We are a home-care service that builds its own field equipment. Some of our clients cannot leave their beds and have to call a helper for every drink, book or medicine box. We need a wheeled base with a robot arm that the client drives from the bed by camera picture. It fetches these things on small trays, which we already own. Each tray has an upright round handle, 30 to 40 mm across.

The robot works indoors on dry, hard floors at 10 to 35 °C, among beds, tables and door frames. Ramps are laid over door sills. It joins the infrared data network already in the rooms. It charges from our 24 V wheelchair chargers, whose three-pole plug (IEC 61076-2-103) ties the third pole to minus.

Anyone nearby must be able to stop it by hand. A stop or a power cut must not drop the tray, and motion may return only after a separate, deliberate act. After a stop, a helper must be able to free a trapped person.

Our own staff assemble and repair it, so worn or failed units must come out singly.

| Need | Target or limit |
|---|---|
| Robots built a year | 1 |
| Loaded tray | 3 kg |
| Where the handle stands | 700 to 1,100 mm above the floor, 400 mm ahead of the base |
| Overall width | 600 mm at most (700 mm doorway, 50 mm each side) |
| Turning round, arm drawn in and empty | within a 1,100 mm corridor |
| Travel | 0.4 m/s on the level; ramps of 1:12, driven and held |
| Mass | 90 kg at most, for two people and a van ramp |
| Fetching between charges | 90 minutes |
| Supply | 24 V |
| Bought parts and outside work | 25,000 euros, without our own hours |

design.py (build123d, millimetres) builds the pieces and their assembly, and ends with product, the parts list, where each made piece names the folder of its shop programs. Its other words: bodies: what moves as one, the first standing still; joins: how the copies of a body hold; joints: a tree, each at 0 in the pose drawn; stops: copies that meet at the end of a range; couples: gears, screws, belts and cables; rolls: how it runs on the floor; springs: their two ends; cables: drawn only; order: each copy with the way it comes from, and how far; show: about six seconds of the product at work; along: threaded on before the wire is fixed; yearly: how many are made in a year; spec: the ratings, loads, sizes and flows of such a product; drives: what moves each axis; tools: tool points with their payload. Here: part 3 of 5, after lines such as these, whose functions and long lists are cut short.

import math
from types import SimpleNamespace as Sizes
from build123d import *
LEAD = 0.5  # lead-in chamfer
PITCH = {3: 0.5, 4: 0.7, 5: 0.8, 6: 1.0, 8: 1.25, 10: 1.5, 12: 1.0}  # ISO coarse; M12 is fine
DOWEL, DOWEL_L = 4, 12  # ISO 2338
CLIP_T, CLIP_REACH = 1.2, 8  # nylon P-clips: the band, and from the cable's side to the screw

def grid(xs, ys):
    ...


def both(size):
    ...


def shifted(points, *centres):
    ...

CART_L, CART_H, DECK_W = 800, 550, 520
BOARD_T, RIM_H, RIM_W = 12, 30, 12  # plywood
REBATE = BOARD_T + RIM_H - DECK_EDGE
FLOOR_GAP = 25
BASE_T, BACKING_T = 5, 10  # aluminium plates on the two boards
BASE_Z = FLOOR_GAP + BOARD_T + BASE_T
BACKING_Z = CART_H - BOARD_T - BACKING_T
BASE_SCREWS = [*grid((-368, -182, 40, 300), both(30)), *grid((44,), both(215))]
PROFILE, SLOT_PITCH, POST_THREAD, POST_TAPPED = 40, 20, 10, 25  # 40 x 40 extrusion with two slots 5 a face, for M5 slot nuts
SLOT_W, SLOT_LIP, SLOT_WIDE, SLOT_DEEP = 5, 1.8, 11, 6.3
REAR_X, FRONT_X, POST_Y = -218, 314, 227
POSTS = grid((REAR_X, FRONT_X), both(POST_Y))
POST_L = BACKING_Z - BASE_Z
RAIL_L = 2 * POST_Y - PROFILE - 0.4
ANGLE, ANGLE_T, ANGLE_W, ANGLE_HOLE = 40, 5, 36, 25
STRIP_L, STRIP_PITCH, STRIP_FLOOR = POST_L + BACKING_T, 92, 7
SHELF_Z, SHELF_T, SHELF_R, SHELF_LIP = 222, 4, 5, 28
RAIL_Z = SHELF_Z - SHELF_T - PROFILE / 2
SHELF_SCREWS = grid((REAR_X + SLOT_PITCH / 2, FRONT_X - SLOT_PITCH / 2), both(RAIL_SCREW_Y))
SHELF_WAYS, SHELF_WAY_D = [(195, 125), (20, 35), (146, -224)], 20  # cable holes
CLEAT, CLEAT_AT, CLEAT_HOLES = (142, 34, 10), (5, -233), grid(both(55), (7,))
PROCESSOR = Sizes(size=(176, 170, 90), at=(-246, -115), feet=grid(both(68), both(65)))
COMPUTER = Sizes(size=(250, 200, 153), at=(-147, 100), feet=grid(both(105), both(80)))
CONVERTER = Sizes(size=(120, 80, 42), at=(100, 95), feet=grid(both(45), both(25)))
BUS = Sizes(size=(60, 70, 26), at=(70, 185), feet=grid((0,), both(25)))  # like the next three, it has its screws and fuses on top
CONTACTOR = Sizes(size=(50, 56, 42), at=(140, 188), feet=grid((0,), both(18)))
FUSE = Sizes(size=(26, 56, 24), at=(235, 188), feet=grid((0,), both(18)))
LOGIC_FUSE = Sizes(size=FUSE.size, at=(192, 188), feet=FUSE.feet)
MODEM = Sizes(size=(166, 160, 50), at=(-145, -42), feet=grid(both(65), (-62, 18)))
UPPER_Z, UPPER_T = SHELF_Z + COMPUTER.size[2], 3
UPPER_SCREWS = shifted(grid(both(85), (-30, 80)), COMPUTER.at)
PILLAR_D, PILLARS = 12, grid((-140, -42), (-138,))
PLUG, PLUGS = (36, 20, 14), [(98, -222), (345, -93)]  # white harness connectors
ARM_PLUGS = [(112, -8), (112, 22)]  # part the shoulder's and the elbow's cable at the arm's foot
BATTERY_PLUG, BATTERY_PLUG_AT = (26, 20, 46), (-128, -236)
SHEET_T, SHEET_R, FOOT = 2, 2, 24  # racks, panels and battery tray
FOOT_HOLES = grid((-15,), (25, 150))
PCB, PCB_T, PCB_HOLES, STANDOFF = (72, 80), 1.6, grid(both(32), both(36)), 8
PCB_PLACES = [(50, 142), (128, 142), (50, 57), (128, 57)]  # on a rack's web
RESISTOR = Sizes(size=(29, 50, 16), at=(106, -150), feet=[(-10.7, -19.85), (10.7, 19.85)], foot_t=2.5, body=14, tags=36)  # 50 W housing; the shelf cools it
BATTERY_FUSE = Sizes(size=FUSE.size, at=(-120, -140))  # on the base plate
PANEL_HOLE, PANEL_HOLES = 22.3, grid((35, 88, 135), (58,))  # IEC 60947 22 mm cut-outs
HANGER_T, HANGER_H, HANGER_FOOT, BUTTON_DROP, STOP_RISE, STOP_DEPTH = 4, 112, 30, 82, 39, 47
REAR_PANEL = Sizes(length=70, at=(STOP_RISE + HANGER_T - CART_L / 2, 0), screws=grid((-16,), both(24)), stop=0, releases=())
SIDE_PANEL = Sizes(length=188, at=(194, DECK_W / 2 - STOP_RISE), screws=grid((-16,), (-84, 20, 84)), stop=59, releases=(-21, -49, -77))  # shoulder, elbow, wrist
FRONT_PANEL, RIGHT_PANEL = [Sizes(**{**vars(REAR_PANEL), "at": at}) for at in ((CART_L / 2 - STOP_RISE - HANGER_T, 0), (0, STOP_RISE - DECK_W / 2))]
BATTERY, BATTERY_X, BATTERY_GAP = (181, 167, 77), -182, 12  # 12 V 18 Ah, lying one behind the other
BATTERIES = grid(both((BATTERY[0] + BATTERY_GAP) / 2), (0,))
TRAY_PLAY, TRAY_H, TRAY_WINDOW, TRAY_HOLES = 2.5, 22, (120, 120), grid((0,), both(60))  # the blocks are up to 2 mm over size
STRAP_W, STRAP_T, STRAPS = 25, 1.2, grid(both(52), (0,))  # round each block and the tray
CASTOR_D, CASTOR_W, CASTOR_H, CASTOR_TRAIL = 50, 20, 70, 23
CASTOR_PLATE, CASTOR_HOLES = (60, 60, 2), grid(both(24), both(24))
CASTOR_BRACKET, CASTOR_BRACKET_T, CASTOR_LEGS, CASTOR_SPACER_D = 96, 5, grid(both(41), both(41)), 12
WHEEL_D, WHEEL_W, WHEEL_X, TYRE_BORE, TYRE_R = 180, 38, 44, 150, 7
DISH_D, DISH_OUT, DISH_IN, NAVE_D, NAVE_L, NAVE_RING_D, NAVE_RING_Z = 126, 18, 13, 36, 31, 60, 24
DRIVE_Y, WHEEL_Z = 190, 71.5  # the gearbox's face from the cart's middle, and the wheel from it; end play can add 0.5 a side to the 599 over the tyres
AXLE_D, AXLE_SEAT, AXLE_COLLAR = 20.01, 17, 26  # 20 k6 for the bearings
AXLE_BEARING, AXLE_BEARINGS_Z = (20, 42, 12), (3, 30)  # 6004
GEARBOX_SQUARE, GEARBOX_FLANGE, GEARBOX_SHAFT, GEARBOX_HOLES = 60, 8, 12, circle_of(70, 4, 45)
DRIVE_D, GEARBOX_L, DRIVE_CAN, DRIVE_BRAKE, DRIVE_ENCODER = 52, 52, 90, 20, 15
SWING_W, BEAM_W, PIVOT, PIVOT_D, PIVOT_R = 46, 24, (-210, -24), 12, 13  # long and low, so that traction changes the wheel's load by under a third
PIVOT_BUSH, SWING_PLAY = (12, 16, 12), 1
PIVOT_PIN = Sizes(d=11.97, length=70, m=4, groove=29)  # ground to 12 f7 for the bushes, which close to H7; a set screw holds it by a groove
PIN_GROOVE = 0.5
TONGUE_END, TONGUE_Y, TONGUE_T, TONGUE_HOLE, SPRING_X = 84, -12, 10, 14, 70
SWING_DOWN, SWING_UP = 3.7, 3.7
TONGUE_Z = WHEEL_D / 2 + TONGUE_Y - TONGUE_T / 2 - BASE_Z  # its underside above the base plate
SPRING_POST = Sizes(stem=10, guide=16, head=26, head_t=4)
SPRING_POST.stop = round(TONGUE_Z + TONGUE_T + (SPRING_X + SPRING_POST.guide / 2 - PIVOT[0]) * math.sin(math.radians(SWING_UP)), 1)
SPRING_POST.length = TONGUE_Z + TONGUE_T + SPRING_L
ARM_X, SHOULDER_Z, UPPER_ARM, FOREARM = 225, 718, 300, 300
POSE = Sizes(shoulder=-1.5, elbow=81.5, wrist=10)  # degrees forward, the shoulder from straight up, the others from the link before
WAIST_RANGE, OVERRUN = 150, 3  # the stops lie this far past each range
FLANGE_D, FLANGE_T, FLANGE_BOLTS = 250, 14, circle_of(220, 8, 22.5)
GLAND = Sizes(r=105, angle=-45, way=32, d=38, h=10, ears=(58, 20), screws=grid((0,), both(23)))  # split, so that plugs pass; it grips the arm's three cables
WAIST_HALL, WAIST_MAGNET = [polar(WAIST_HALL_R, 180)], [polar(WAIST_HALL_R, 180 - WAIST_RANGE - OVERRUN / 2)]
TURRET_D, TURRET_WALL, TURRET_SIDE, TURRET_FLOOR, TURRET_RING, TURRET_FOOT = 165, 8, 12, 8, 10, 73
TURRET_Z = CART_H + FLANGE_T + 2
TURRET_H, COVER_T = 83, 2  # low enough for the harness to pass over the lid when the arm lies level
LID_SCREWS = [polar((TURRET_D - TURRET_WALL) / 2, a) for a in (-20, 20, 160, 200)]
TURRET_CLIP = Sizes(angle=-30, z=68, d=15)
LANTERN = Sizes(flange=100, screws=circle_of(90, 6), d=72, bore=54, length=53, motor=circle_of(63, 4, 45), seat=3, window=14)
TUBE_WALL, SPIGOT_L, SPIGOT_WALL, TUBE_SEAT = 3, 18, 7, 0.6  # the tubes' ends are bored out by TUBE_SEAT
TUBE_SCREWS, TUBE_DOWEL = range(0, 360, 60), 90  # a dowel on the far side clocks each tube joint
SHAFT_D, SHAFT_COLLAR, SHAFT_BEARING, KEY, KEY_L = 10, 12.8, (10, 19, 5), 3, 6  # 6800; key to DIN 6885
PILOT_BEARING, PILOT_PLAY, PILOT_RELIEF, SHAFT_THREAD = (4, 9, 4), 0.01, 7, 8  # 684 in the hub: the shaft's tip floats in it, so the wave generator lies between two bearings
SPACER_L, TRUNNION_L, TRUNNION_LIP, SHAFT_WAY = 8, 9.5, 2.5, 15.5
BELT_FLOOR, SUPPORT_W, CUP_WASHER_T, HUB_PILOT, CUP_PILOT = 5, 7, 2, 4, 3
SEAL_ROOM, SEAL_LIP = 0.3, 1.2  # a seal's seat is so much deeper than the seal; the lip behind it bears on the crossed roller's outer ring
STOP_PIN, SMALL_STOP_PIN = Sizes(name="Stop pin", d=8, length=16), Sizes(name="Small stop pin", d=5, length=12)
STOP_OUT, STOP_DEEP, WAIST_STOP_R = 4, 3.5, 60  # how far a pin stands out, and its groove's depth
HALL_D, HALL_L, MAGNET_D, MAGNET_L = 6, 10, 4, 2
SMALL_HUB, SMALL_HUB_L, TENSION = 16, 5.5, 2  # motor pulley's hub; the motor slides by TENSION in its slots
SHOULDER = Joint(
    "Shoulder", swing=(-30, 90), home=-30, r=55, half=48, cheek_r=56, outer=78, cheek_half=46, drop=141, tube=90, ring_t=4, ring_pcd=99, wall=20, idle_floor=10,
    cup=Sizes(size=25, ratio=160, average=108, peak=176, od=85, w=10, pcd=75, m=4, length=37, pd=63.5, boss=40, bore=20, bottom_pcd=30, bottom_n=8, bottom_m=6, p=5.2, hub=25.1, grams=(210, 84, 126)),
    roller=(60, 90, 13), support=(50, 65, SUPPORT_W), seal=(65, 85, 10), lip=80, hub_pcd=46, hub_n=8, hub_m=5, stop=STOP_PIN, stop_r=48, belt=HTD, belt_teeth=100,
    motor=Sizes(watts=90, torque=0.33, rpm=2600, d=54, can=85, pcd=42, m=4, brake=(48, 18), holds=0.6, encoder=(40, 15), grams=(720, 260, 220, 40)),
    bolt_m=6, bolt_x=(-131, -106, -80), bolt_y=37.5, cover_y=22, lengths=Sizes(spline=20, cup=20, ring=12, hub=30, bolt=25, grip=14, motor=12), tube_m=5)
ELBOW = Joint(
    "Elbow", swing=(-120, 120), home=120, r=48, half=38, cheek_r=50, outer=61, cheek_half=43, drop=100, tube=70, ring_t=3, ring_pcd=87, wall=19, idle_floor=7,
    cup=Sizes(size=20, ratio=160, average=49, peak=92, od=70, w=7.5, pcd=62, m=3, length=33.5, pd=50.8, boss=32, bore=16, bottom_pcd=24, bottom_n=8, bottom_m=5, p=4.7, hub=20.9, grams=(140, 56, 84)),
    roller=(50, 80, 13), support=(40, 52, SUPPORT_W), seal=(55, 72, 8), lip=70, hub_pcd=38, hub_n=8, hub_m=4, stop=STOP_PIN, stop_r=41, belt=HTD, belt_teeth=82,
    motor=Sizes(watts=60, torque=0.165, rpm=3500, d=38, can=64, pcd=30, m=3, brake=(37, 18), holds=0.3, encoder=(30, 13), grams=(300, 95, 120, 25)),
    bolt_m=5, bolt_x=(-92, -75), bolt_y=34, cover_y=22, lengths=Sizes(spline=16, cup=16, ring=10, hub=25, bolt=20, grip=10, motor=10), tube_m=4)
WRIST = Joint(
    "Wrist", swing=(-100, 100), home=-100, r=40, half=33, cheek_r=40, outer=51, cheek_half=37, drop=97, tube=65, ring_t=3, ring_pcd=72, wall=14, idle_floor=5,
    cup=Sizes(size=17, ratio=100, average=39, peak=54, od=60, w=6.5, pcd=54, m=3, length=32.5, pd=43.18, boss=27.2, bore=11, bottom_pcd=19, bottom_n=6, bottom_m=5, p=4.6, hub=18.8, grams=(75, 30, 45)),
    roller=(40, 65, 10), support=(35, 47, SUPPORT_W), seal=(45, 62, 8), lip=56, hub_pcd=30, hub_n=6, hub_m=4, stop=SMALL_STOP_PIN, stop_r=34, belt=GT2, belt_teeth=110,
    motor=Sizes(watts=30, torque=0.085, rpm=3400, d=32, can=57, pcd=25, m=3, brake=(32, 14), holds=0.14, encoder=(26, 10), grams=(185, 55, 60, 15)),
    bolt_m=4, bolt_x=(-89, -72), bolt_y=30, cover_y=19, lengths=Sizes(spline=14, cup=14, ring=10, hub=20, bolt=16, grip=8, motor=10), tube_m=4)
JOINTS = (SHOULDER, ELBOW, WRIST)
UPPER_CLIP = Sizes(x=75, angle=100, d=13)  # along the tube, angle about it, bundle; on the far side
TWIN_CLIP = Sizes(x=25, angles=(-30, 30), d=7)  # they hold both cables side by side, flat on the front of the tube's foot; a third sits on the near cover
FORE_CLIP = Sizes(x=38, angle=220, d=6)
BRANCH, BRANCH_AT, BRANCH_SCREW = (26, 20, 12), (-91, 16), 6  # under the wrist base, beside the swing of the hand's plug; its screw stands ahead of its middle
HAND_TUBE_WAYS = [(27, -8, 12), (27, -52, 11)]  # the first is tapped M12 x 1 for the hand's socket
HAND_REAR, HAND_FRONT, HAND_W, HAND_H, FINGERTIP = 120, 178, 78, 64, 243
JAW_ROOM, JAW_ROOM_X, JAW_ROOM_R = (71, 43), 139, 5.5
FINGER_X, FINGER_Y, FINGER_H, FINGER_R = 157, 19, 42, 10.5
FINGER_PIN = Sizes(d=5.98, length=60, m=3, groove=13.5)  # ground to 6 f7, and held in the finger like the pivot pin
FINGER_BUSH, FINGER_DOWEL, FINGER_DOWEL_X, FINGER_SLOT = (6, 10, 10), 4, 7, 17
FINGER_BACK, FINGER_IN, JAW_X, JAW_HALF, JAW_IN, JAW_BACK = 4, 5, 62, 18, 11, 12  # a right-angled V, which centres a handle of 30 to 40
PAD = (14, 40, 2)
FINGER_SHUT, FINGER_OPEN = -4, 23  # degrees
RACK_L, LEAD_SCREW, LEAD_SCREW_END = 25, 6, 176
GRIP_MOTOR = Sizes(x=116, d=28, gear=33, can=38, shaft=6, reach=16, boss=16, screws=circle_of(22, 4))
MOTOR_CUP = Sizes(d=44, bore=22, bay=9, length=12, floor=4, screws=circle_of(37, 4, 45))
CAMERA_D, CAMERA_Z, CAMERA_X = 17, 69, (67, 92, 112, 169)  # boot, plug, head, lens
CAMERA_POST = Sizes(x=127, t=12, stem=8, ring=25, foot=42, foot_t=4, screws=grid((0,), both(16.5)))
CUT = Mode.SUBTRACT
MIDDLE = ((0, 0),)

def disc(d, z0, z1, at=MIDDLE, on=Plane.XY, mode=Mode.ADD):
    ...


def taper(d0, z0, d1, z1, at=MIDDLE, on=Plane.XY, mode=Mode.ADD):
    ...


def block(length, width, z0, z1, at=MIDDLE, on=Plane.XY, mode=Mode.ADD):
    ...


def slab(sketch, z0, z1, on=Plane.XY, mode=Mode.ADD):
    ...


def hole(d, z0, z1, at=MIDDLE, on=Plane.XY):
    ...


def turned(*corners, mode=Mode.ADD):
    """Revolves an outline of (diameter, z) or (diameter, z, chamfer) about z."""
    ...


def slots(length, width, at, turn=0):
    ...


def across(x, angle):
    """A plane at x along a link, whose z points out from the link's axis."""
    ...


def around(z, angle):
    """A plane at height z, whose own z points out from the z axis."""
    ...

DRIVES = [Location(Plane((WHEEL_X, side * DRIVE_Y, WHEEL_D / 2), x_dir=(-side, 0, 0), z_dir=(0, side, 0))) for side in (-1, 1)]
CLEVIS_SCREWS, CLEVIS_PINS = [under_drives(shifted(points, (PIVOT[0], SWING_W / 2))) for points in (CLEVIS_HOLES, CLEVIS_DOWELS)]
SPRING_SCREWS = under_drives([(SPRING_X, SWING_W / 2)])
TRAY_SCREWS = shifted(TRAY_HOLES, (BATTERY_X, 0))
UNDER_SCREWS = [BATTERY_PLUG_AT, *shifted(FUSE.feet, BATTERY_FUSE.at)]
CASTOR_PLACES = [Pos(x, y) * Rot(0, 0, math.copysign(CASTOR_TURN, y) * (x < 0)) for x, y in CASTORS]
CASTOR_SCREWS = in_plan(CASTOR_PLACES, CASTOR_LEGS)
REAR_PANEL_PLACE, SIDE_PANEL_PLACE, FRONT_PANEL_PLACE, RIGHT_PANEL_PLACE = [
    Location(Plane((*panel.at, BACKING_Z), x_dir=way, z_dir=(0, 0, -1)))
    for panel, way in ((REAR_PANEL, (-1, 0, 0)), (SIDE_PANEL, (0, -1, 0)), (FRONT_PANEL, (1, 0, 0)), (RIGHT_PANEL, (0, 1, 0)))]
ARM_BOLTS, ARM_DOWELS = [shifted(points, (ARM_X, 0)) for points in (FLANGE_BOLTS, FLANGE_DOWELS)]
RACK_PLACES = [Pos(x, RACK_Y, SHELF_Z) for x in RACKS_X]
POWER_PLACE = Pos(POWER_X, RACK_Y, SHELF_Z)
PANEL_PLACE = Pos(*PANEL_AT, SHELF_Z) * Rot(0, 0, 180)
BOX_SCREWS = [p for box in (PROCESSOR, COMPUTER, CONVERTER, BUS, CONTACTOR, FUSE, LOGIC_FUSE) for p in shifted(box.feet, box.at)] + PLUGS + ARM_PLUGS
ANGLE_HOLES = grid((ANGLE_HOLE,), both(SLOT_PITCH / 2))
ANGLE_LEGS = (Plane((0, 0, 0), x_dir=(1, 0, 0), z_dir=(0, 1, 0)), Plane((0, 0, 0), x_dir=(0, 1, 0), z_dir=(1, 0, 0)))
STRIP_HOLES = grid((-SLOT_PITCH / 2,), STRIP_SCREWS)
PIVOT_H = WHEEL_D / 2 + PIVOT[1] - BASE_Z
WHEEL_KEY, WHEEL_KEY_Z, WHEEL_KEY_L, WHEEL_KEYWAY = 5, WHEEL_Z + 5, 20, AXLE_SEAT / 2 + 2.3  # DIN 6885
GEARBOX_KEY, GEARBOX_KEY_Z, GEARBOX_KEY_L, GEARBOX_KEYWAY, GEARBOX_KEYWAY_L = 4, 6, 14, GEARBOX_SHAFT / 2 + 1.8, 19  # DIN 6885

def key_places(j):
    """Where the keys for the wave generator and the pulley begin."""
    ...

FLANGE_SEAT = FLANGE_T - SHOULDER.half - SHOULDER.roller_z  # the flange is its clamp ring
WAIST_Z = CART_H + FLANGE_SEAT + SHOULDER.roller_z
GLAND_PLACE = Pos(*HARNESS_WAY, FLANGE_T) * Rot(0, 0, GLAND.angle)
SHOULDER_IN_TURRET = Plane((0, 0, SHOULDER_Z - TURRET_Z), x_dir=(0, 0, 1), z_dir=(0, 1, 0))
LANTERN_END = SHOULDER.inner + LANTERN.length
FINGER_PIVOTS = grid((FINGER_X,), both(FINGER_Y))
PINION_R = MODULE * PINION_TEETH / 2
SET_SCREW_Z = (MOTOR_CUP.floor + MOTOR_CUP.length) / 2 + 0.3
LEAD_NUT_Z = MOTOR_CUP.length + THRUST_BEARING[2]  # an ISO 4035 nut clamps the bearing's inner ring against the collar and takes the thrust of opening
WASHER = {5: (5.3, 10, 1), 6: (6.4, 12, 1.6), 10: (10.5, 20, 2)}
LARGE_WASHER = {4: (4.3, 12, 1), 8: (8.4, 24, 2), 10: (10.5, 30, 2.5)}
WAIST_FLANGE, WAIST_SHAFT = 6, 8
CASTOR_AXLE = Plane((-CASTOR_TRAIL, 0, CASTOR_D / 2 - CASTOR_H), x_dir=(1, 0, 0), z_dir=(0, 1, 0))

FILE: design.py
def clip_eye(d):
    """Where a P-clip holds its cable, beside and above the screw."""
    return -d / 2 - CLIP_REACH, d / 2 + CLIP_T


def make_clip(d):
    """About its screw, on z = 0; the cable runs along x."""
    (width, m), (y, z) = (10, 4) if d < 13 else (12, 5), clip_eye(d)
    with BuildPart() as clip:
        disc(d + 2 * CLIP_T, *both(width / 2), [(y, z)], Plane.YZ)
        block(width, -y, 0, 2 * CLIP_T, [(0, y / 2)])
        disc(width, 0, 2 * CLIP_T)
        hole(d, *both(width), [(y, z)], Plane.YZ)
        hole(m + 0.4, 0, 2 * CLIP_T)
    return clip.part


TWIN_EYES = [(clip_eye(TWIN_CLIP.d)[0] - k * TWIN_CLIP.d, clip_eye(TWIN_CLIP.d)[1]) for k in range(2)]


def make_twin_clip():
    """A P-clip whose eye takes two cables side by side."""
    d, middle = TWIN_CLIP.d, [(TWIN_EYES[0][0] - TWIN_CLIP.d / 2, TWIN_EYES[0][1])]
    with BuildPart() as clip:
        add(make_clip(d))
        slab(slots(2 * d + 2 * CLIP_T, d + 2 * CLIP_T, middle), *both(5), Plane.YZ)
        slab(slots(2 * d, d, middle), *both(5), Plane.YZ, CUT)
    return clip.part


def make_camera():
    with BuildPart() as camera:
        turned((0, CAMERA_X[2]), (CAMERA_D, CAMERA_X[2], LEAD), (CAMERA_D, CAMERA_X[3], LEAD), (CAMERA_D - 3, CAMERA_X[3]), (CAMERA_D - 6, CAMERA_X[3] - 3), (0, CAMERA_X[3] - 2))
    return camera.part


def make_camera_plug():
    with BuildPart() as plug:
        turned((0, CAMERA_X[1]), (15, CAMERA_X[1], 1), (15, CAMERA_X[2]), (0, CAMERA_X[2]))
    return plug.part


def make_camera_boot():
    with BuildPart() as boot:
        taper(6, CAMERA_X[0], 12, CAMERA_X[1])
    return boot.part


# ================================================================ where the pieces stand, and the order in which they go in
PLACES, SCREWS, BODIES = {}, {}, {"cart": []}
JOINS, GROUPS, JOINT_LIST, STOPS, COUPLES, DRIVE_LIST, SPRINGS, TYRES = [[] for _ in range(8)]
HERE, FLIP, ALONG_X = Location(), Rot(180, 0, 0), Plane.YZ.location
ABOVE, BELOW, AHEAD, BEHIND = (0, 0, 1), (0, 0, -1), (1, 0, 0), (-1, 0, 0)
STANDARDS = {"Cap": "ISO4762", "Button": "ISO7380", "Countersunk": "ISO10642", "Set": "ISO4026"}


def spot(frame, *point):
    return [round(c, 4) for c in (frame * Pos(*point)).position]


def toward(frame, way=ABOVE):
    return [round(c, 7) for c in ((frame * Pos(*way)).position - frame.position).normalized()]


def heads(z, points, side=1, on=HERE):
    """Places at height z whose own z points to that side."""
    return [on * Pos(x, y, z) * (HERE if side > 0 else FLIP) for x, y in points]


def placed(name, piece):
    return [place * piece for place in PLACES[name]]


def hinge(name, on, frame, limits=None, **more):
    JOINT_LIST.append({"name": name, "type": "hinge", "on": on, "moves": more.pop("moves", name), "at": spot(frame, 0, 0, 0), "axis": toward(frame), **({"range": limits} if limits else {}), **more})


class Bench:
    """The steps that build the robot, or a group of it aside. Places and ways are given in its frame."""

    def __init__(self, name, body, frame=HERE):
        self.name, self.body, self.frame, self.steps = name, body, frame, []

    def place(self, name, places=HERE, body=None):
        places = [self.frame * place for place in (places if isinstance(places, list) else [places])]
        known = PLACES.setdefault(name, [])
        copies = [f"{name}-{len(known) + k + 1}" for k in range(len(places))]
        known += places
        BODIES.setdefault(body or self.body, []).extend(copies)
        return copies

    def step(self, copies, way=ABOVE, travel=40, **more):
        self.steps.append({"put": copies, **(more or {"from": toward(self.frame, way), "travel": travel} if self.steps else {})})

    def put(self, name, places=HERE, way=ABOVE, travel=40, body=None, join=None):
        copies = self.place(name, places, body)
        self.step(copies, way, travel)
        JOINS.extend([copy, *join] for copy in copies if join)
        return copies[0] if len(copies) == 1 else copies

    def each(self, name, places, travel, body=None, join=None, way=ABOVE):
        """Copies that go in along their own axes."""
        ways = {}
        for place in places:
            ways.setdefault(tuple(round(c, 5) for c in toward(place, way)), []).append(place)
        for own, alike in ways.items():
            self.put(name, alike, own, travel, body, join)

    def screws(self, kind, m, length, places, body=None, locked_in=None, travel=0):
        """locked_in: the copy in which thread locker holds them."""
        name = f"{kind} screw M{m}x{length}"
        SCREWS[name] = {"bought": f"{STANDARDS[kind]} M{m}x{length}", "finish": "blackened steel"}
        self.each(name, places, travel or length + m + 2, body, locked_in and (locked_in, "glue"))

    def bearing(self, name, place, outer, inner, way=ABOVE, travel=40):
        rings = self.place(f"{name} outer ring", place, outer) + self.place(f"{name} inner ring", place, inner)
        self.step(rings, way, travel)
        return rings

    def add(self, group, way=ABOVE, travel=100, **more):
        GROUPS.append({"group": group.name, "steps": group.steps})
        self.step([f"@{group.name}"], way, travel, **more)


# Every screw of the arm and the wheel drives goes in with medium thread locker, which also seals the circular splines' open threads; only those that spin and the pins' set screws are listed as joins
robot = Bench("robot", "cart")


# ---------------------------------------------------------------- cart
def fit_castor(number, frame):
    swivel, wheel, top = f"castor {number} fork", f"castor {number} wheel", Pos(0, 0, CASTOR_H)
    trailing = Pos(*frame.position) * top
    group = Bench(f"castor {number}", "cart", frame)
    group.put("Castor bracket", top)
    unit = group.place("Castor plate", top) + robot.place("Castor fork", trailing, swivel) + robot.place("Castor wheel", trailing, wheel)
    group.step(unit, BELOW, 70)
    group.screws("Button", 6, 16, heads(CASTOR_H + CASTOR_BRACKET_T, CASTOR_HOLES))
    for side in both(1):
        nuts = group.place("Lock nut M6", heads(CASTOR_H - CASTOR_PLATE[2], [at for at in CASTOR_HOLES if at[1] * side > 0], -1))
        group.step(nuts, path=[[0, 0, -9.5], [round(60 * c, 4) for c in toward(frame, (0, side, 0))]])
    robot.add(group, travel=60)
    hinge(swivel, "cart", trailing)
    hinge(wheel, swivel, trailing * CASTOR_AXLE.location)
    TYRES.append([wheel, unit[2]])


def key_place(z, d, depth):
    return around(z, 0).location * Pos(0, 0, d / 2 - depth)


def fit_pin(bench, name, pin, place, angle, body, housing):
    """A ground pin, and the set screw that holds it from that side."""
    bench.put(name, place, travel=pin.length + 10, body=body)
    bench.screws("Set", pin.m, 6, [place * around(pin.groove, angle).location * Pos(0, 0, pin.d / 2 - PIN_GROOVE + 6)], body, housing, 20)


def fit_wheel_drive(side, frame, hand, piece):
    """hand: which way of the frame's x is forward."""
    swing, wheel, pivot = f"{side} swing", f"{side} wheel", (hand * PIVOT[0], PIVOT[1])
    group = Bench(f"{side} drive", swing, frame)
    arm = group.put(piece)
    group.each("Pivot bush", heads(SWING_W + 0.8 - PIVOT_BUSH[2], [pivot]) + heads(PIVOT_BUSH[2] - 0.8, [pivot], -1), 15, join=(arm, "press"))
    shaft = Bench(f"{side} axle", wheel, frame)
    axle = shaft.put("Axle")
    for z, way in zip(AXLE_BEARINGS_Z, (BELOW, ABOVE)):
        JOINS.append([shaft.bearing("Axle bearing", Pos(0, 0, z), swing, wheel, way, 80)[1], axle, "press"])
    group.add(shaft, BELOW, 110)
    drive = Bench(f"{side} gear motor", swing, frame)
    back = -GEARBOX_L - DRIVE_CAN
    unit = drive.place("Gearbox") + drive.place("Gearbox shaft", body=wheel) + drive.place("Wheel motor", Pos(0, 0, -GEARBOX_L))
    drive.step(unit + drive.place("Wheel brake", Pos(0, 0, back)) + drive.place("Wheel encoder", Pos(0, 0, back - DRIVE_BRAKE)))
    drive.put("Gearbox key", key_place(GEARBOX_KEY_Z, GEARBOX_SHAFT, 2.5), AHEAD, body=wheel)
    group.add(drive, BELOW, 30)
    group.screws("Cap", 5, 20, heads(-GEARBOX_FLANGE, GEARBOX_HOLES, -1))
    group.put("Wheel washer", Pos(0, 0, WHEEL_Z), body=wheel)
    group.put("Wheel key", key_place(WHEEL_KEY_Z, AXLE_SEAT, 3), AHEAD, body=wheel)
    rim = Bench(f"{side} wheel and tyre", wheel, frame * Pos(0, 0, WHEEL_Z))
    tyre = rim.put("Tyre", join=(rim.put("Wheel"), "glue"), travel=45)
    group.add(rim, travel=45)
    group.put("Large washer M8", Pos(0, 0, WHEEL_Z + NAVE_L), body=wheel)
    group.screws("Button", 8, 16, [Pos(0, 0, WHEEL_Z + NAVE_L + LARGE_WASHER[8][2])], wheel, axle)
    fork = Bench(f"{side} clevis", "cart", frame * Pos(pivot[0], pivot[1] - PIVOT_H, SWING_W / 2) * Rot(-90, 0, 0))
    clevis = fork.put("Clevis")
    group.add(fork, (0, -1, 0), 50)
    fit_pin(group, "Pivot pin", PIVOT_PIN, Pos(*pivot, SWING_W / 2), 90, "cart", clevis)
    foot = frame * Pos(hand * SPRING_X, BASE_Z - WHEEL_D / 2, SWING_W / 2) * Rot(-90, 0, 0)
    buffer = robot.put("Buffer", foot)
    robot.add(group, travel=200)
    spring = robot.put("Wheel spring", foot * Pos(0, 0, TONGUE_Z + TONGUE_T))
    post = robot.put("Spring post", foot, travel=130, join=(buffer, "press"))
    hinge(swing, "cart", frame * Pos(*pivot, 0) * (HERE if hand > 0 else FLIP), [-SWING_DOWN, SWING_UP])
    hinge(wheel, swing, frame)
    SPRINGS.append({"copy": spring, "from": [swing, spot(foot, 0, 0, TONGUE_Z + TONGUE_T)], "to": ["cart", spot(foot, 0, 0, SPRING_POST.length)]})
    STOPS.extend([{"joint": swing, "at": -SWING_DOWN, "between": [arm, buffer]}, {"joint": swing, "at": SWING_UP, "between": [arm, post]}])
    DRIVE_LIST.append({"joint": wheel, "by": unit[:2], "rated": 10, "peak": 20, "speed": 318, "brake": True})
    TYRES.append([wheel, tyre])


def slot_nuts(bench, screws, grip, way, travel):
    """Under screws whose own x lies along the slot."""
    bench.put("Slot nut", [place * Pos(0, 0, -grip - SLOT_LIP) for place in screws], way, travel)


def fit_panel(name, piece, frame, boards):
    group, web = Bench(name, "cart", frame), Plane.YZ.location
    plate = group.put(piece)
    for board, at in boards:
        holes = shifted(PCB_HOLES, at)
        group.each("Standoff", heads(0, holes, on=web), 12, join=(plate, "press"))
        group.put(board, web * Pos(*at, STANDOFF), AHEAD)
        group.screws("Button", 3, 8, heads(STANDOFF + PCB_T, holes, on=web))
    shelf.add(group, travel=30)
    shelf.screws("Button", 4, 6, heads(SHEET_T, FOOT_HOLES, on=frame))


def fit_switch_panel():
    group, web = Bench("switch panel", "cart", PANEL_PLACE), Plane.YZ.location
    group.put("Switch panel")
    shelf.add(group, travel=30)
    shelf.screws("Button", 4, 6, heads(SHEET_T, FOOT_HOLES, on=PANEL_PLACE))
    reset, switch, socket = [PANEL_PLACE * web * Pos(*at, SHEET_T) for at in PANEL_HOLES]
    fit_button(shelf, "reset button", "Reset button", "Reset button cap", reset, 4)
    shelf.put("Main switch", switch, BEHIND, 45)
    shelf.put("Charging socket", socket, BEHIND, 30)
    shelf.put("Panel nut", [place * Pos(0, 0, -SHEET_T - 6) for place in (reset, switch, socket)], AHEAD)


def fit_button(bench, moves, name, head, place, stroke):
    frame = bench.frame * place
    bench.step(bench.place(name, place) + bench.place(head, place, moves), toward(place), 45)
    JOINT_LIST.append({"name": moves, "type": "slide", "on": "cart", "moves": moves, "at": spot(frame, 0, 0, 0), "axis": toward(frame, BELOW), "range": [0, stroke]})


def fit_button_panel(bench, name, frame, panel, out):
    """out: which way of the frame's x the buttons face. Gives their places, the stop button's first."""
    bench.put("Side stop panel" if panel.releases else "Rear stop panel", frame, BELOW)  # front and right share the rear one's piece
    bench.screws("Button", 5, 12, heads(HANGER_T, panel.screws, on=frame))
    stop, *releases = heads(HANGER_T * (out > 0), grid((panel.stop, *panel.releases), (BUTTON_DROP,)), out, frame * ALONG_X)
    fit_button(bench, f"{name} stop button", "Stop button", "Stop button head", stop, 5)
    bench.each("Panel nut", [stop * Pos(0, 0, -HANGER_T - 6)], 20, way=BELOW)
    bench.each("Stop button contacts", [stop], 20, way=BELOW)
    for j, place in zip(JOINTS, releases):
        fit_button(bench, f"{j.name.lower()} release", "Release button", "Release button cap", place, 2.5)
        bench.each("Release button nut", [place * Pos(0, 0, 2 - HANGER_T)], 35, way=BELOW)
    return stop, *releases


bottom = robot.put("Bottom board", Pos(0, 0, FLOOR_GAP))
robot.put("Deck sleeve", heads(FLOOR_GAP, POSTS), travel=15, join=(bottom, "glue"))

robot.put("Deck rim", Pos(0, 0, FLOOR_GAP + BOARD_T - REBATE), join=(bottom, "glue"))
chassis = Bench("base plate", "cart", Pos(0, 0, BASE_Z - BASE_T))
chassis.put("Dowel", heads(0.3, CLEVIS_PINS), travel=15, join=(chassis.put("Base plate"), "press"))
robot.add(chassis, travel=40)
robot.put("Wood screw", heads(BASE_Z, BASE_SCREWS))
robot.put("Castor spacer", heads(BASE_Z, CASTOR_SCREWS))
for number, frame in enumerate(CASTOR_PLACES, 1):
    fit_castor(number, frame)
robot.screws("Cap", 5, 40, heads(CASTOR_H + CASTOR_BRACKET_T, CASTOR_SCREWS))
TRAY_PLACE = Pos(BATTERY_X, 0, BASE_Z)
tray = robot.put("Battery tray", TRAY_PLACE)
robot.screws("Button", 5, 8, heads(BASE_Z + SHEET_T, TRAY_SCREWS))
fit_wheel_drive("right", DRIVES[0], 1, "Swing arm")
fit_wheel_drive("left", DRIVES[1], -1, "Left swing arm")
robot.screws("Cap", 6, 12, heads(BASE_Z - BASE_T, CLEVIS_SCREWS, -1))
robot.screws("Cap", 6, 16, heads(BASE_Z - BASE_T, SPRING_SCREWS, -1))
robot.put("Battery connector", Pos(*BATTERY_PLUG_AT, BASE_Z), travel=60)
robot.put("Battery fuse", Pos(*BATTERY_FUSE.at, BASE_Z))
robot.screws("Button", 4, 12, heads(BASE_Z - BASE_T, UNDER_SCREWS, -1))

robot.put("Post", heads(BASE_Z, POSTS), travel=100)
robot.put("Large washer M10", heads(FLOOR_GAP, POSTS, -1), BELOW, 10)
robot.screws("Button", POST_THREAD, 40, heads(FLOOR_GAP - LARGE_WASHER[10][2], POSTS, -1))
BRACKETS = [Location(Plane((x, side * (POST_Y - PROFILE / 2), RAIL_Z - PROFILE / 2), x_dir=(0, -side, 0), z_dir=(side, 0, 0))) for x in (REAR_X, FRONT_X) for side in both(1)]
UNDER_RAILS, ON_POSTS = [[place for bracket in BRACKETS for place in heads(ANGLE_T, ANGLE_HOLES, on=bracket * leg.location)] for leg in ANGLE_LEGS]
slot_nuts(robot, ON_POSTS, ANGLE_T, ABOVE, POST_L)
robot.put("Angle bracket", BRACKETS, travel=POST_L)
robot.screws("Cap", 5, 10, ON_POSTS)

shelf = Bench("shelf", "cart")
shelf.put("Large grommet", heads(SHELF_Z, SHELF_WAYS), travel=10, join=(shelf.put("Shelf", Pos(0, 0, SHELF_Z - SHELF_T)), "snap"))
ON_RAILS = [Pos(x, y, SHELF_Z) * Rot(0, 0, 90) for x, y in SHELF_SCREWS]
shelf.put("Rail", [Pos(x, RAIL_L / 2, RAIL_Z) * Rot(90, 0, 0) for x in (REAR_X, FRONT_X)], BELOW)
slot_nuts(shelf, ON_RAILS, SHELF_T, (0, 1, 0), RAIL_L)
shelf.screws("Countersunk", 5, 10, ON_RAILS)
slot_nuts(shelf, UNDER_RAILS, ANGLE_T, (0, 1, 0), RAIL_L + 10)
fit_switch_panel()
shelf.put("Brake resistor", Pos(*RESISTOR.at, SHELF_Z))
shelf.screws("Button", 3, 8, heads(SHELF_Z + RESISTOR.foot_t, shifted(RESISTOR.feet, RESISTOR.at)))
RACK_BOARDS = (["Amplifier board"] * 4, ["Small amplifier board", "Amplifier board", "Small amplifier board"])
for number, (frame, boards) in enumerate(zip(RACK_PLACES, RACK_BOARDS), 1):
    fit_panel(f"rack {number}", "Amplifier rack", frame, zip(boards, PCB_PLACES))
fit_panel("power panel", "Power panel", POWER_PLACE, [("Stop board", PCB_PLACES[0]), ("Chopper board", PCB_PLACES[3])])
for name, box in (("Image processor", PROCESSOR), ("Computer", COMPUTER), ("Converter", CONVERTER), ("Bus block", BUS), ("Contactor", CONTACTOR), ("Fuse holder", FUSE), ("Logic fuse holder", LOGIC_FUSE)):
    shelf.put(name, Pos(*box.at, SHELF_Z), travel=200)
shelf.put("Harness connector", heads(SHELF_Z, PLUGS))
shelf.put("Arm connector", heads(SHELF_Z, ARM_PLUGS))
shelf.screws("Button", 4, 10, heads(SHELF_Z - SHELF_T, BOX_SCREWS, -1))
shelf.put("Edge cleat", Pos(*CLEAT_AT, SHELF_Z))
shelf.screws("Button", 4, 14, heads(SHELF_Z + CLEAT[2], shifted(CLEAT_HOLES, CLEAT_AT)))
shelf.put("Pillar", heads(SHELF_Z, PILLARS), travel=200)
shelf.screws("Button", 5, 12, heads(SHELF_Z - SHELF_T, PILLARS, -1))
upper = Bench("upper shelf", "cart", Pos(0, 0, UPPER_Z))
upper.put("Upper shelf")
upper.put("Infrared modem", Pos(*MODEM.at, UPPER_T))
upper.screws("Button", 4, 10, heads(0, shifted(MODEM.feet, MODEM.at), -1))
shelf.add(upper, travel=50)
shelf.screws("Button", 4, 10, heads(UPPER_Z + UPPER_T, UPPER_SCREWS))
shelf.screws("Button", 5, 12, heads(UPPER_Z + UPPER_T, PILLARS))
robot.add(shelf, travel=360)
robot.screws("Cap", 5, 10, UNDER_RAILS)

for name, x, turns in (("Front strip", FRONT_X + PROFILE / 2, (HERE, FLIP)), ("Rear strip", REAR_X - PROFILE / 2, (Rot(0, 180, 0), Rot(0, 0, 180)))):
    strips = [Pos(x, y, BASE_Z + STRIP_L / 2) * turn for y, turn in zip(both(POST_Y), turns)]
    screws = [place * Rot(0, 0, 90) for strip in strips for place in heads(STRIP_FLOOR, STRIP_HOLES, on=strip * ALONG_X)]
    slot_nuts(robot, screws, STRIP_FLOOR, ABOVE, POST_L)
    robot.put(name, strips, travel=STRIP_L)
    robot.screws("Cap", 5, 12, screws)
for number, place in enumerate(heads(BACKING_Z, POSTS), 1):
    robot.put("Stud", place, join=(f"Post-{number}", "glue"))  # run home with thread locker, so that the cap nut cannot turn it
backing = Bench("backing plate", "cart")
backing.put("Flange dowel", heads(BACKING_Z, ARM_DOWELS), join=(backing.put("Backing plate", Pos(0, 0, BACKING_Z)), "press"))
(REAR_STOP,) = fit_button_panel(backing, "rear", REAR_PANEL_PLACE, REAR_PANEL, 1)
(FRONT_STOP,) = fit_button_panel(backing, "front", FRONT_PANEL_PLACE, FRONT_PANEL, 1)
(RIGHT_STOP,) = fit_button_panel(backing, "right", RIGHT_PANEL_PLACE, RIGHT_PANEL, -1)
SIDE_STOP, *RELEASES = fit_button_panel(backing, "side", SIDE_PANEL_PLACE, SIDE_PANEL, -1)
robot.add(backing, travel=160)
deck = Bench("top deck", "cart", Pos(0, 0, CART_H - BOARD_T))
board = deck.put("Top board")
deck.put("Deck rim", Pos(0, 0, REBATE - RIM_H), BELOW, join=(board, "glue"))
deck.put("Deck sleeve", heads(0, POSTS + ARM_BOLTS), travel=15, join=(board, "glue"))
robot.add(deck, travel=60)
robot.put("Washer M10", heads(CART_H, POSTS))
robot.put("Cap nut", heads(CART_H + WASHER[10][2], POSTS))

BATTERY_PLACES = heads(SHEET_T, BATTERIES[::-1], on=TRAY_PLACE)
for place, strap in zip(BATTERY_PLACES, heads(0, STRAPS[::-1], on=TRAY_PLACE)):
    battery = robot.place("Battery", place)
    robot.step(battery, path=[[0, 0, TRAY_H + 8], [-CART_L / 2 - BATTERY[0] - place.position.X, 0, 0]])
    strap = robot.place("Battery strap", strap)
    robot.step(strap, in_place="tied")
    JOINS.extend([strap[0], held, "tie"] for held in (tray, *battery))

# ---------------------------------------------------------------- arm
WAIST_AT = Pos(ARM_X, 0, WAIST_Z) * FLIP
TURRET_AT = Pos(ARM_X, 0, TURRET_Z)
SHOULDER_AT = TURRET_AT * SHOULDER_IN_TURRET.location
UPPER_AT_POSE = SHOULDER_AT * Rot(0, 0, POSE.shoulder)
ELBOW_AT = UPPER_AT_POSE * Pos(UPPER_ARM, 0, 0)
FORE_AT = ELBOW_AT * Rot(0, 0, POSE.elbow)
WRIST_AT = FORE_AT * Pos(FOREARM, 0, 0)
PALM_AT = WRIST_AT * Rot(0, 0, POSE.wrist)
HAND_AT = PALM_AT * Rot(90, 0, 0)
WAIST_CLIP_AT = TURRET_AT * around(TURRET_CLIP.z, TURRET_CLIP.angle).location * Pos(0, 0, TURRET_D / 2) * Rot(0, 0, 90)
TWIN_CLIPS_AT = [UPPER_AT_POSE * across(SHOULDER.neck + TWIN_CLIP.x, angle).location * Pos(0, 0, SHOULDER.tube / 2) * Rot(0, 0, -90) for angle in TWIN_CLIP.angles]
UPPER_CLIP_AT, FORE_CLIP_AT = [link * across(j.neck + clip.x, clip.angle).location * Pos(0, 0, j.tube / 2) for link, j, clip in ((UPPER_AT_POSE, SHOULDER, UPPER_CLIP), (FORE_AT, ELBOW, FORE_CLIP))]
NEAR_CLIP, FAR_CLIP = WRIST.cover_screws[-2], WRIST.cover_screws[3]  # a screw of each wrist cover holds a clip; the far one lies close to the axis
NEAR_CLIP_AT, FAR_CLIP_AT = [heads(side * (WRIST.outer + COVER_T), [at], side, WRIST_AT)[0] * Rot(0, 0, turn) for side, at, turn in ((-1, NEAR_CLIP, 180), (1, FAR_CLIP, 40))]
SHOULDER_CLIP = SHOULDER.cover_screws[3]  # and so does the lower front screw of the shoulder's near cover
SHOULDER_CLIP_AT = heads(-SHOULDER.outer - COVER_T, [SHOULDER_CLIP], -1, SHOULDER_AT)[0] * Rot(0, 0, 225)
ELBOW_CLIP = ELBOW.cover_screws[-2]  # and the lower rear screw of the elbow's
ELBOW_CLIP_AT = heads(-ELBOW.outer - COVER_T, [ELBOW_CLIP], -1, ELBOW_AT)[0] * Rot(0, 0, 90)
CLIP_SCREWS = [(WRIST, -1, NEAR_CLIP), (WRIST, 1, FAR_CLIP), (ELBOW, -1, ELBOW_CLIP), (SHOULDER, -1, SHOULDER_CLIP)]
BRANCH_PLACE = WRIST_AT * Pos(BRANCH_AT[0], WRIST.cheek_half, BRANCH_AT[1]) * Rot(-90, 0, 0)


def fit_clip(name, place, body, m, length):
    robot.each(name, [place], 20, body)
    robot.screws("Button", m, length, [place * Pos(0, 0, 2 * CLIP_T)], body)


def motor_plug(j):
    return Pos(*j.plug, -j.inner - j.idle_floor) * FLIP


def fit_reducer(group, j, name, hub_frame, hub_body):
    """Circular spline, then hub, flexspline and crossed roller bearing, into the housing that the group begins with."""
    spline = group.put(f"{j.name} circular spline", way=BELOW, travel=90)
    group.screws("Cap", j.cup.m, j.lengths.spline, heads(j.spline_z, j.spline_screws, -1))
    output = Bench(f"{name} hub", hub_body, hub_frame)
    hub_copy = output.put(f"{j.name} hub")
    output.put("Dowel", Pos(*j.hub_dowel[0], j.hub_z - 4.2), BELOW, join=(hub_copy, "press"))
    JOINS.append([output.bearing("Pilot bearing", Pos(0, 0, j.pilot_z), hub_body, f"{name} input")[0], hub_copy, "glue"])
    output.bearing(f"{j.name} roller bearing", Pos(0, 0, j.roller_z), group.body, hub_body, BELOW)
    cup = output.put(f"{j.name} flexspline")
    output.put(f"{j.name} cup washer", Pos(0, 0, j.cup_z + j.cup_floor))
    output.screws("Cap", j.cup.bottom_m, j.lengths.cup, heads(j.cup_z + j.cup_floor + CUP_WASHER_T, j.cup_screws))
    group.add(output, BELOW, 90)
    return spline, cup


def fit_input(group, j, name, link_body=None):
    """Trunnion, input shaft and wave generator, onto the cheek or lantern that the group begins with."""
    spinning = f"{name} input"
    inside = Bench(f"{name} trunnion", group.body, group.frame)
    holder = inside.put(f"{j.name} trunnion")
    if link_body:
        _, inner = inside.bearing(f"{j.name} support bearing", Pos(0, 0, j.half - 1 - SUPPORT_W), link_body, group.body, BELOW)
        JOINS.append([inner, holder, "glue"])
    shaft = Bench(f"{name} shaft", spinning, group.frame)
    spindle = shaft.put(f"{j.name} input shaft")
    shaft.bearing("Shaft bearing", Pos(0, 0, j.journal_z), group.body, spinning)
    shaft.put("Shaft spacer", Pos(0, 0, j.pulley_z - SPACER_L))
    shaft.put("Shaft key", [key_place(z, SHAFT_D, 1.8) for z in key_places(j)], AHEAD)
    inside.add(shaft, travel=60)
    wave = inside.put(f"{j.name} wave generator", way=BELOW, body=spinning)
    inside.put("Large washer M8", heads(j.spline_z, MIDDLE, -1), BELOW, body=spinning)
    inside.put("Thin nut M8", heads(j.spline_z - LARGE_WASHER[SHAFT_THREAD][2], MIDDLE, -1), BELOW, body=spinning, join=(spindle, "glue"))
    group.add(inside, BELOW, 40)
    group.screws("Countersunk", 3, 12, heads(j.inner + BELT_FLOOR, j.trunnion_screws))
    return wave, spindle


def fit_waist():
    j = SHOULDER
    group = Bench("waist", "cart", WAIST_AT)
    group.put("Waist housing")
    _, cup = fit_reducer(group, j, "waist", WAIST_AT, "turret")
    top = Bench("flange", "cart", Pos(ARM_X, 0, CART_H))
    flange = top.put("Base flange")
    top.put("Shoulder seal", Pos(0, 0, FLANGE_T - SEAL_ROOM) * FLIP, join=(flange, "press"))
    top.put("Hall switch", heads(FLANGE_T - HALL_L, WAIST_HALL), join=(flange, "glue"))
    group.add(top, BELOW, 30)
    group.screws("Countersunk", j.cup.m, 20, heads(j.roller_z - FLANGE_T + FLANGE_SEAT, j.ring_screws, -1))
    lantern = Bench("lantern", "cart", WAIST_AT)
    lantern.put("Lantern")
    wave, spindle = fit_input(lantern, j, "waist")
    group.add(lantern, travel=70)
    group.screws("Cap", 4, 16, heads(j.inner + 8, LANTERN.screws))
    coupling = group.put("Coupling", Pos(0, 0, j.pulley_z), travel=55, body="waist input", join=(spindle, "clamp"))
    face = Pos(0, 0, LANTERN_END) * FLIP
    motor = group.place("Waist motor", face) + group.place("Waist rotor", face, "waist input")
    group.step(motor + group.place("Waist encoder", face * Pos(0, 0, -WAIST_FLANGE - j.motor.can)))
    JOINS.append([coupling, motor[1], "clamp"])
    group.screws("Cap", 4, 16, heads(LANTERN_END + WAIST_FLANGE + 0.6, LANTERN.motor))
    robot.add(group, travel=260)
    robot.screws("Cap", 8, 30, heads(CART_H + FLANGE_T - 9, ARM_BOLTS))
    gland = Pos(ARM_X, 0, CART_H) * GLAND_PLACE
    robot.put("Cable gland", gland)
    robot.screws("Button", 4, 10, heads(GLAND.h / 2, GLAND.screws, on=gland))
    top = Bench("turret", "turret", TURRET_AT)
    turret = top.put("Turret")
    top.put("Magnet", heads(0, WAIST_MAGNET), BELOW, join=(turret, "glue"))
    top.put(STOP_PIN.name, Pos(WAIST_STOP_R, 0, CART_H + FLANGE_T - TURRET_Z - STOP_DEEP + 0.5), BELOW, join=(turret, "press"))
    robot.add(top, travel=30)
    robot.screws("Cap", j.hub_m, j.lengths.hub, heads(TURRET_FLOOR, j.hub_screws, on=TURRET_AT), "turret")
    robot.put("Turret lid", TURRET_AT * Pos(0, 0, TURRET_H), body="turret")
    robot.screws("Button", 3, 8, heads(TURRET_H + COVER_T, LID_SCREWS, on=TURRET_AT), "turret")
    fit_clip("Waist clip", WAIST_CLIP_AT, "turret", 5, 8)
    hinge("waist", "cart", TURRET_AT, list(both(WAIST_RANGE)), moves="turret")
    hinge("waist input", "cart", TURRET_AT)
    COUPLES.append({"follows": "waist input", "drive": "waist", "ratio": -j.cup.ratio, "between": [wave, cup], "unit": True})
    DRIVE_LIST.append({"joint": "waist", "by": motor, "rated": 34, "peak": 68, "speed": 30})
    return turret


def fit_pitch_joint(j, base, fork, fork_body, link, link_body, drive):
    name, motor_face = j.name.lower(), Pos(j.motor_x, 0, j.inner)
    spinning, rotor_body = f"{name} input", f"{name} motor"
    here = Bench(name, fork_body, fork)
    here.steps = robot.steps
    here.each("Dowel", [place for side in both(1) for place in heads(side * (j.inner - 6.8), j.dowels[side], side)], 15, join=(base, "press"))
    idle = Bench(f"{name} idle cheek", fork_body, fork)
    plate = idle.put(f"{j.name} idle cheek")
    idle.put("Hall switch", heads(-j.inner - HALL_L, j.hall), BELOW, join=(plate, "glue"))
    here.add(idle, BELOW, 20)
    here.screws("Cap", j.bolt_m, j.lengths.bolt, heads(-j.inner - j.lengths.grip, j.bolts, -1))

    group = Bench(f"{name} barrel", link_body, link)
    housing = group.put(f"{j.name} barrel")
    spline, _ = fit_reducer(group, j, name, fork, fork_body)
    ring = group.put(f"{j.name} clamp ring", way=BELOW)
    group.screws("Countersunk", j.cup.m, j.lengths.ring, heads(-j.half, j.ring_screws, -1))
    group.put(f"{j.name} seal", Pos(0, 0, SEAL_ROOM - j.half), BELOW, join=(ring, "press"))
    group.put("Magnet", heads(-j.half, j.magnet), BELOW, join=(ring, "glue"))
    group.put(j.stop.name, Pos(j.stop_r, 0, j.half + STOP_OUT - j.stop.length), join=(housing, "press"))
    here.add(group, travel=2 * j.inner + 20)
    here.screws("Cap", j.hub_m, j.lengths.hub, heads(-j.inner - j.idle_floor, j.hub_screws, -1))

    side = Bench(f"{name} drive cheek", fork_body, fork)
    side.put(f"{j.name} drive cheek")
    wave, spindle = fit_input(side, j, name, link_body)
    servo = Bench(f"{name} servo", fork_body, fork * motor_face)
    motor = servo.place(f"{j.name} motor") + servo.place(f"{j.name} rotor", body=rotor_body)
    servo.step(motor + servo.place(f"{j.name} brake", Pos(0, 0, -j.motor.can)) + servo.place(f"{j.name} encoder", Pos(0, 0, -j.motor.can - j.motor.brake[1])))
    pulley_z = j.pulley_z - j.inner
    small = servo.put(f"Small {j.belt.name} pulley", Pos(0, 0, pulley_z), body=rotor_body)
    servo.screws("Set", 3, 5, [around(pulley_z - SMALL_HUB_L / 2, 0).location * Pos(0, 0, j.belt.shaft / 2 - 0.5 + 5)], rotor_body, small)
    side.add(servo, BELOW, 30)
    side.screws("Button", j.motor.m, j.lengths.motor, heads(j.inner + BELT_FLOOR, j.motor_screws))
    here.add(side, travel=2 * j.inner + 30)
    here.screws("Cap", j.bolt_m, j.lengths.bolt, heads(j.inner + j.lengths.grip, j.bolts))
    large = here.put(f"Large {j.belt.name} pulley", Pos(0, 0, j.pulley_z), body=spinning)
    recess = j.pulley_z + j.pulley_w - j.belt.recess
    here.put("Large washer M4", Pos(0, 0, recess), body=spinning)
    here.screws("Button", 4, 8, [Pos(0, 0, recess + LARGE_WASHER[4][2])], spinning, spindle)
    belt = here.place(f"{j.name} belt", Pos(0, 0, j.pulley_z + j.pulley_w / 2))
    here.step(belt, in_place="wound")  # endless: with the motor slack, it is hooked over the small pulley and slid on with the large one
    here.put("Motor connector", motor_plug(j), BELOW, join=(plate, "glue"))  # the motor's leads have come through the base ahead of it
    for way in both(1):
        here.each(f"{j.name} cover", heads(way * j.outer, MIDDLE, way), 20)
        here.screws("Button", 3, 8, heads(way * (j.outer + COVER_T), [at for at in j.cover_screws if (j, way, at) not in CLIP_SCREWS], way))

    pose = getattr(POSE, name)
    hinge(name, fork_body, fork, [limit - pose for limit in j.swing], moves=link_body)
    hinge(spinning, fork_body, fork)
    hinge(rotor_body, fork_body, fork * motor_face)
    COUPLES.append({"follows": spinning, "drive": name, "ratio": j.cup.ratio + 1, "between": [wave, spline], "unit": True})
    COUPLES.append({"follows": rotor_body, "drive": spinning, "between": [small, large], "belt": belt[0]})
    DRIVE_LIST.append({"joint": name, "by": motor, **drive, "brake": True})


def tube_joint(bench, j, x, spigot_of, bonded_to=None):
    """The dowel clocks the tube and the screws hold it; retaining compound fills the play of all but the hand's joint, which is opened for its motor."""
    bench.each("Dowel", [across(x, TUBE_DOWEL).location * Pos(0, 0, j.tube / 2 - DOWEL_L)], 15, join=(spigot_of, "press"))
    bench.screws("Button", j.tube_m, 10, [across(x, angle).location * Pos(0, 0, j.tube / 2) for angle in TUBE_SCREWS])
    if bonded_to:
        JOINS.append([bonded_to, spigot_of, "glue"])


def fit_tube(j, name, link, body, base=None, length=None):
    """The tube on that joint's barrel, and the next fork's base on its far end. Gives a bench in the link's frame."""
    here = Bench(body, body, link)
    here.steps = robot.steps
    wall = here.put(name, ALONG_X * Pos(0, 0, j.neck), AHEAD, 30)
    tube_joint(here, j, j.neck + SPIGOT_L / 2, f"{j.name} barrel-1", wall)
    if base:
        fork = JOINTS[JOINTS.index(j) + 1]
        tube_joint(here, j, length - fork.drop - SPIGOT_L / 2, here.put(base, Pos(length, 0, 0), AHEAD), wall)
    return here


def fit_hand(here):
    group, axis = Bench("hand", "hand", HAND_AT), ALONG_X * Pos(0, 0, GRIP_MOTOR.x)
    body = group.put("Hand body")
    wall = JAW_ROOM[1] / 2 - 0.4
    group.each("Finger bush", heads(wall, FINGER_PIVOTS) + heads(-wall, FINGER_PIVOTS, -1), 15, join=(body, "press"))
    drive = Bench("grip drive", "hand", HAND_AT * axis)
    motor = drive.place("Grip motor") + drive.place("Grip motor shaft", body="lead screw")
    drive.step(motor)
    drive.put("Motor cup")
    drive.screws("Countersunk", 3, 8, heads(MOTOR_CUP.floor, GRIP_MOTOR.screws))
    spindle = Bench("grip spindle", "lead screw", drive.frame)
    screw = spindle.put("Lead screw")
    JOINS.append([spindle.bearing("Thrust bearing", Pos(0, 0, MOTOR_CUP.length), "hand", "lead screw", travel=60)[1], screw, "glue"])
    spindle.put("Thin nut M8", Pos(0, 0, LEAD_NUT_Z), travel=50, join=(screw, "glue"))
    drive.add(spindle, travel=40)
    drive.screws("Set", 3, 4, [around(SET_SCREW_Z, 0).location * Pos(0, 0, GRIP_MOTOR.shaft / 2 - 0.5 + 4)], "lead screw", screw)
    group.add(drive, BEHIND, 80)
    group.screws("Cap", 3, 14, heads(JAW_ROOM_X - 5, MOTOR_CUP.screws, on=ALONG_X))
    rack = group.put("Rack", Pos(FINGER_X, 0, 0), AHEAD, body="rack")
    hinge("grip", "hand", HAND_AT * axis * FLIP, [round(math.radians(a) * PINION_R / PITCH[LEAD_SCREW] * 360) for a in (FINGER_SHUT, FINGER_OPEN)], moves="lead screw")
    JOINT_LIST.append({"name": "rack", "type": "slide", "on": "hand", "moves": "rack", "at": spot(HAND_AT, FINGER_X, 0, 0), "axis": toward(HAND_AT, AHEAD),
                       "range": [round(math.radians(a) * PINION_R, 3) for a in (FINGER_SHUT, FINGER_OPEN)]})
    COUPLES.append({"follows": "rack", "drive": "grip", "ratio": PITCH[LEAD_SCREW] / 360, "between": [rack, screw]})
    DRIVE_LIST.append({"joint": "grip", "by": motor, "rated": 0.5, "peak": 0.8, "speed": 960})
    for name, side, turn in (("left finger", 1, HERE), ("right finger", -1, FLIP)):
        pivot = Pos(FINGER_X, side * FINGER_Y) * turn
        jaw = Bench(name, name, HAND_AT * pivot)
        finger = jaw.put("Finger")
        pinion = jaw.put("Pinion", way=BEHIND)
        JOINS.append([jaw.put("Finger dowel", Pos(FINGER_DOWEL_X, 0, 1 - FINGER_H / 2), travel=45, join=(finger, "press")), pinion, "press"])
        for way in both(1):
            jaw.each("Finger pad", [Pos(JAW_X + way * JAW_HALF, -JAW_IN) * Rot(0, 0, -way * 45) * Pos(-way * (PAD[0] / 2 + 2), 0) * Rot(90, 0, 0)], 10, join=(finger, "glue"))
        group.add(jaw, path=[[round(2.2 * c, 4) for c in toward(HAND_AT, (0, side, 0))], [round(45 * c, 4) for c in toward(HAND_AT, AHEAD)]])
        fit_pin(group, "Finger pin", FINGER_PIN, pivot, 90, name, finger)
        hinge(name, "hand", HAND_AT * pivot, [FINGER_SHUT, FINGER_OPEN])
        COUPLES.append({"follows": name, "drive": "rack", "ratio": math.degrees(1 / PINION_R), "between": [pinion, rack]})
    here.add(group, AHEAD, 85)
    tube_joint(here, WRIST, HAND_REAR - SPIGOT_L / 2, body)
    top = Bench("camera", "hand", HAND_AT)
    top.steps = robot.steps
    post = Pos(CAMERA_POST.x, 0, HAND_H / 2)
    top.put("Camera post", post * ALONG_X)
    top.screws("Cap", 3, 10, heads(CAMERA_POST.foot_t, CAMERA_POST.screws, on=post))
    lens = ALONG_X * Pos(0, CAMERA_Z, 0)
    top.step([copy for name in ("Camera", "Camera plug", "Camera boot") for copy in top.place(name, lens)], AHEAD, 70)
    top.screws("Set", 3, 4, [Pos(CAMERA_POST.x, 0, CAMERA_Z + CAMERA_D / 2 + 4)])
    socket, way = [across(WRIST.neck + x, angle).location * Pos(0, 0, WRIST.tube / 2) for x, angle, _ in HAND_TUBE_WAYS]
    here.each("Hand plug", [socket], 15)
    here.each("Small grommet", [way], 10, join=("Hand tube-1", "snap"))


# Rated: the motor's torque through belt and reducer at two thirds efficiency, within the reducer's average load. Peak: the controller's current limit.
fit_pitch_joint(SHOULDER, fit_waist(), SHOULDER_AT, "turret", UPPER_AT_POSE, "upper arm", {"rated": 98, "peak": 176, "speed": 30})
fit_tube(SHOULDER, "Upper tube", UPPER_AT_POSE, "upper arm", "Elbow base", UPPER_ARM)
fit_clip("Twin clip", SHOULDER_CLIP_AT, "turret", 3, 10)
for place in TWIN_CLIPS_AT:
    fit_clip("Twin clip", place, "upper arm", 4, 6)
fit_clip("Upper arm clip", UPPER_CLIP_AT, "upper arm", 5, 8)
fit_pitch_joint(ELBOW, "Elbow base-1", ELBOW_AT, "upper arm", FORE_AT, "forearm", {"rated": 48, "peak": 92, "speed": 40})
fit_clip("Forearm clip", ELBOW_CLIP_AT, "upper arm", 3, 10)
fit_tube(ELBOW, "Forearm tube", FORE_AT, "forearm", "Wrist base", FOREARM)
fit_clip("Forearm clip", FORE_CLIP_AT, "forearm", 4, 6)
fit_pitch_joint(WRIST, "Wrist base-1", WRIST_AT, "forearm", PALM_AT, "hand", {"rated": 17, "peak": 34, "speed": 60})
fit_clip("Forearm clip", NEAR_CLIP_AT, "forearm", 3, 10)
fit_clip("Camera clip", FAR_CLIP_AT, "forearm", 3, 10)
robot.each("Branch connector", [BRANCH_PLACE], 20, "forearm")
robot.screws("Button", 4, 14, [BRANCH_PLACE * Pos(0, 0, BRANCH[2] - 3)], "forearm")
fit_hand(fit_tube(WRIST, "Hand tube", PALM_AT, "hand"))


# ================================================================ electrics
# Rails
#   battery 24 V, 30 A: two 12 V 18 Ah blocks with a 40 A fuse between them > battery connector > 30 A fuse > main switch > contactor's input and logic fuse holder; 4 mm2, booted terminals.
#     The charging socket has the 10 A fuse and sunk contacts. The charger's plug ties its third pole to minus, which drops the watchdog relay, so nothing moves while it is in.
#   drive 24 V, 30 A: contactor > bus block > one cable to each amplifier, with 2 x 2 x 1 mm2 for this rail and a core each for "run" and "stopped". The controller keeps the sum under 30 A.
#     The chopper board hangs on it by 1.5 mm2, and above 31 V switches the 3.3 ohm brake resistor across it (9 A), so no driven motor, not even a pushed cart's, lifts it to the regulators' 35 V.
#   live 24 V, 3 A: 5 A logic fuse > 0.5 mm2 > stop board.
#   run 24 V, 2.2 A: live > the NC contacts of side, rear, right and front stop button, all in series > watchdog relay > latching relay > contactor's coil (0.17 A), and through the bus block to the five brakes (0.4 A each) and every amplifier's enable.
#   stopped 24 V, 1.3 A: live > the latching relay's NC contact > bus block > amplifiers > release buttons. It is dead while the robot runs.
#   logic 12 V, 8 A and 5 V, 3 A: 7.5 A logic fuse > 1.5 mm2 > converter > computer, image processor, modem; the computer passes 5 V on to encoders and Hall switches, so they count through a stop.
# Stop: any stop button, the watchdog or the charger breaks "run". That opens the contactor, shuts the bridges off and cuts the brakes' own feed, which no turning motor can reach, so they close.
#   The latching relay stays out until the reset button is pressed anew, and the computer reads "run" on the watchdog cable and drops its commands.
#   To free someone, three momentary buttons beside the side stop button lift the brake of shoulder, elbow or wrist while they are held. The same contact puts 2.2 ohm across that motor,
#   so the level arm with 3 kg sinks at 8 to 13 degrees a second, and can be lifted with the other hand. The wheel brakes have hand levers, and a 3 mm key in the lead screw opens the fingers.
# Axes: each has an amplifier board (H-bridge, a shunt in the motor lead, a current limit that is trimmed on the bench to the peak below, brake output 1 A), a command cable to a card of the computer,
#   and one cable for motor, brake, encoder and Hall switch; it parts at the motor plug, and its signal cores go on to the encoder plug. The large boards have a 12 A fuse, the small ones 3 A.
#   right wheel, 80 W, 9 A peak: rack 1, lower near board, through the side connector      left wheel: rack 1, lower far board
#   shoulder, 90 W, 10 A peak, and elbow, 60 W, 7 A peak: rack 1, upper boards > arm connectors > gland > the motor connector under the joint's near cover
#   waist, 90 W, 10 A peak, no brake: rack 2, upper far board
#   wrist, 30 W, 3 A peak, and hand, 10 W, 1 A peak: rack 2, the small boards > front connector > gland > forearm cable > branch connector > wrist's motor connector, hand plug, hand's encoder lead
#   camera, 12 V 2 W and video: image processor > front connector > forearm cable > branch connector
# Homing: each Hall switch is on at one end of its range, so the search always goes the same way: wrist up, shoulder back, elbow down, waist left. The encoder's next index is zero. The hand opens to its current limit.
# The arm's harness lies outside, and is laid into gland, clips and notches with its plugs on. Nothing slides: gland and turret clip hold the ends of a loop that rolls round the turret.
CABLES = []
RED, DARK, GREY, WRAPPED = "red plastic", "black rubber", "grey plastic", "#77756e plastic"


def on(body, frame, *points):
    return [(body, (frame * Pos(*point)).position) for point in points]


def cart(*points):
    return on("cart", HERE, *points)

def cable(d, finish, *legs, radius=60):
    """A run past its corners, each rounded as widely as its neighbours allow."""
    bodies, points = zip(*[corner for leg in legs for corner in leg])
    ways = [(b - a).normalized() for a, b in zip(points, points[1:])]
    turns = [0, *[math.tan(math.radians(u.get_angle(v)) / 2) for u, v in zip(ways, ways[1:])], 0]
    room = [(b - a).length / max(turns[k] + turns[k + 1], 1e-6) for k, (a, b) in enumerate(zip(points, points[1:]))]
    marks = [(bodies[0], points[0], ways[0])]
    for k in range(1, len(ways)):
        reach = min(radius, room[k - 1], room[k]) * turns[k]
        marks += [(bodies[k], points[k] - ways[k - 1] * reach, ways[k - 1]), (bodies[k], points[k] + ways[k] * reach, ways[k])]
    marks.append((bodies[-1], points[-1], ways[-1]))
    marks = marks[:1] + [mark for mark, after in zip(marks[1:], marks[2:]) if min((mark[1] - after[1]).length, (mark[1] - points[0]).length) > 0.5] + marks[-1:]
    CABLES.append({"d": d, "finish": finish, "through": [[body, [round(c, 2) for c in point], [round(c, 4) for c in way]] for body, point, way in marks]})


def plug(frame, board, at, out, aside=0):
    """From a plug on a board, straight out."""
    return on("cart", frame * ALONG_X * Pos(*board) * Pos(at[0] + aside, at[1], STANDOFF + PCB_T), (0, 0, 0), (0, 0, out))
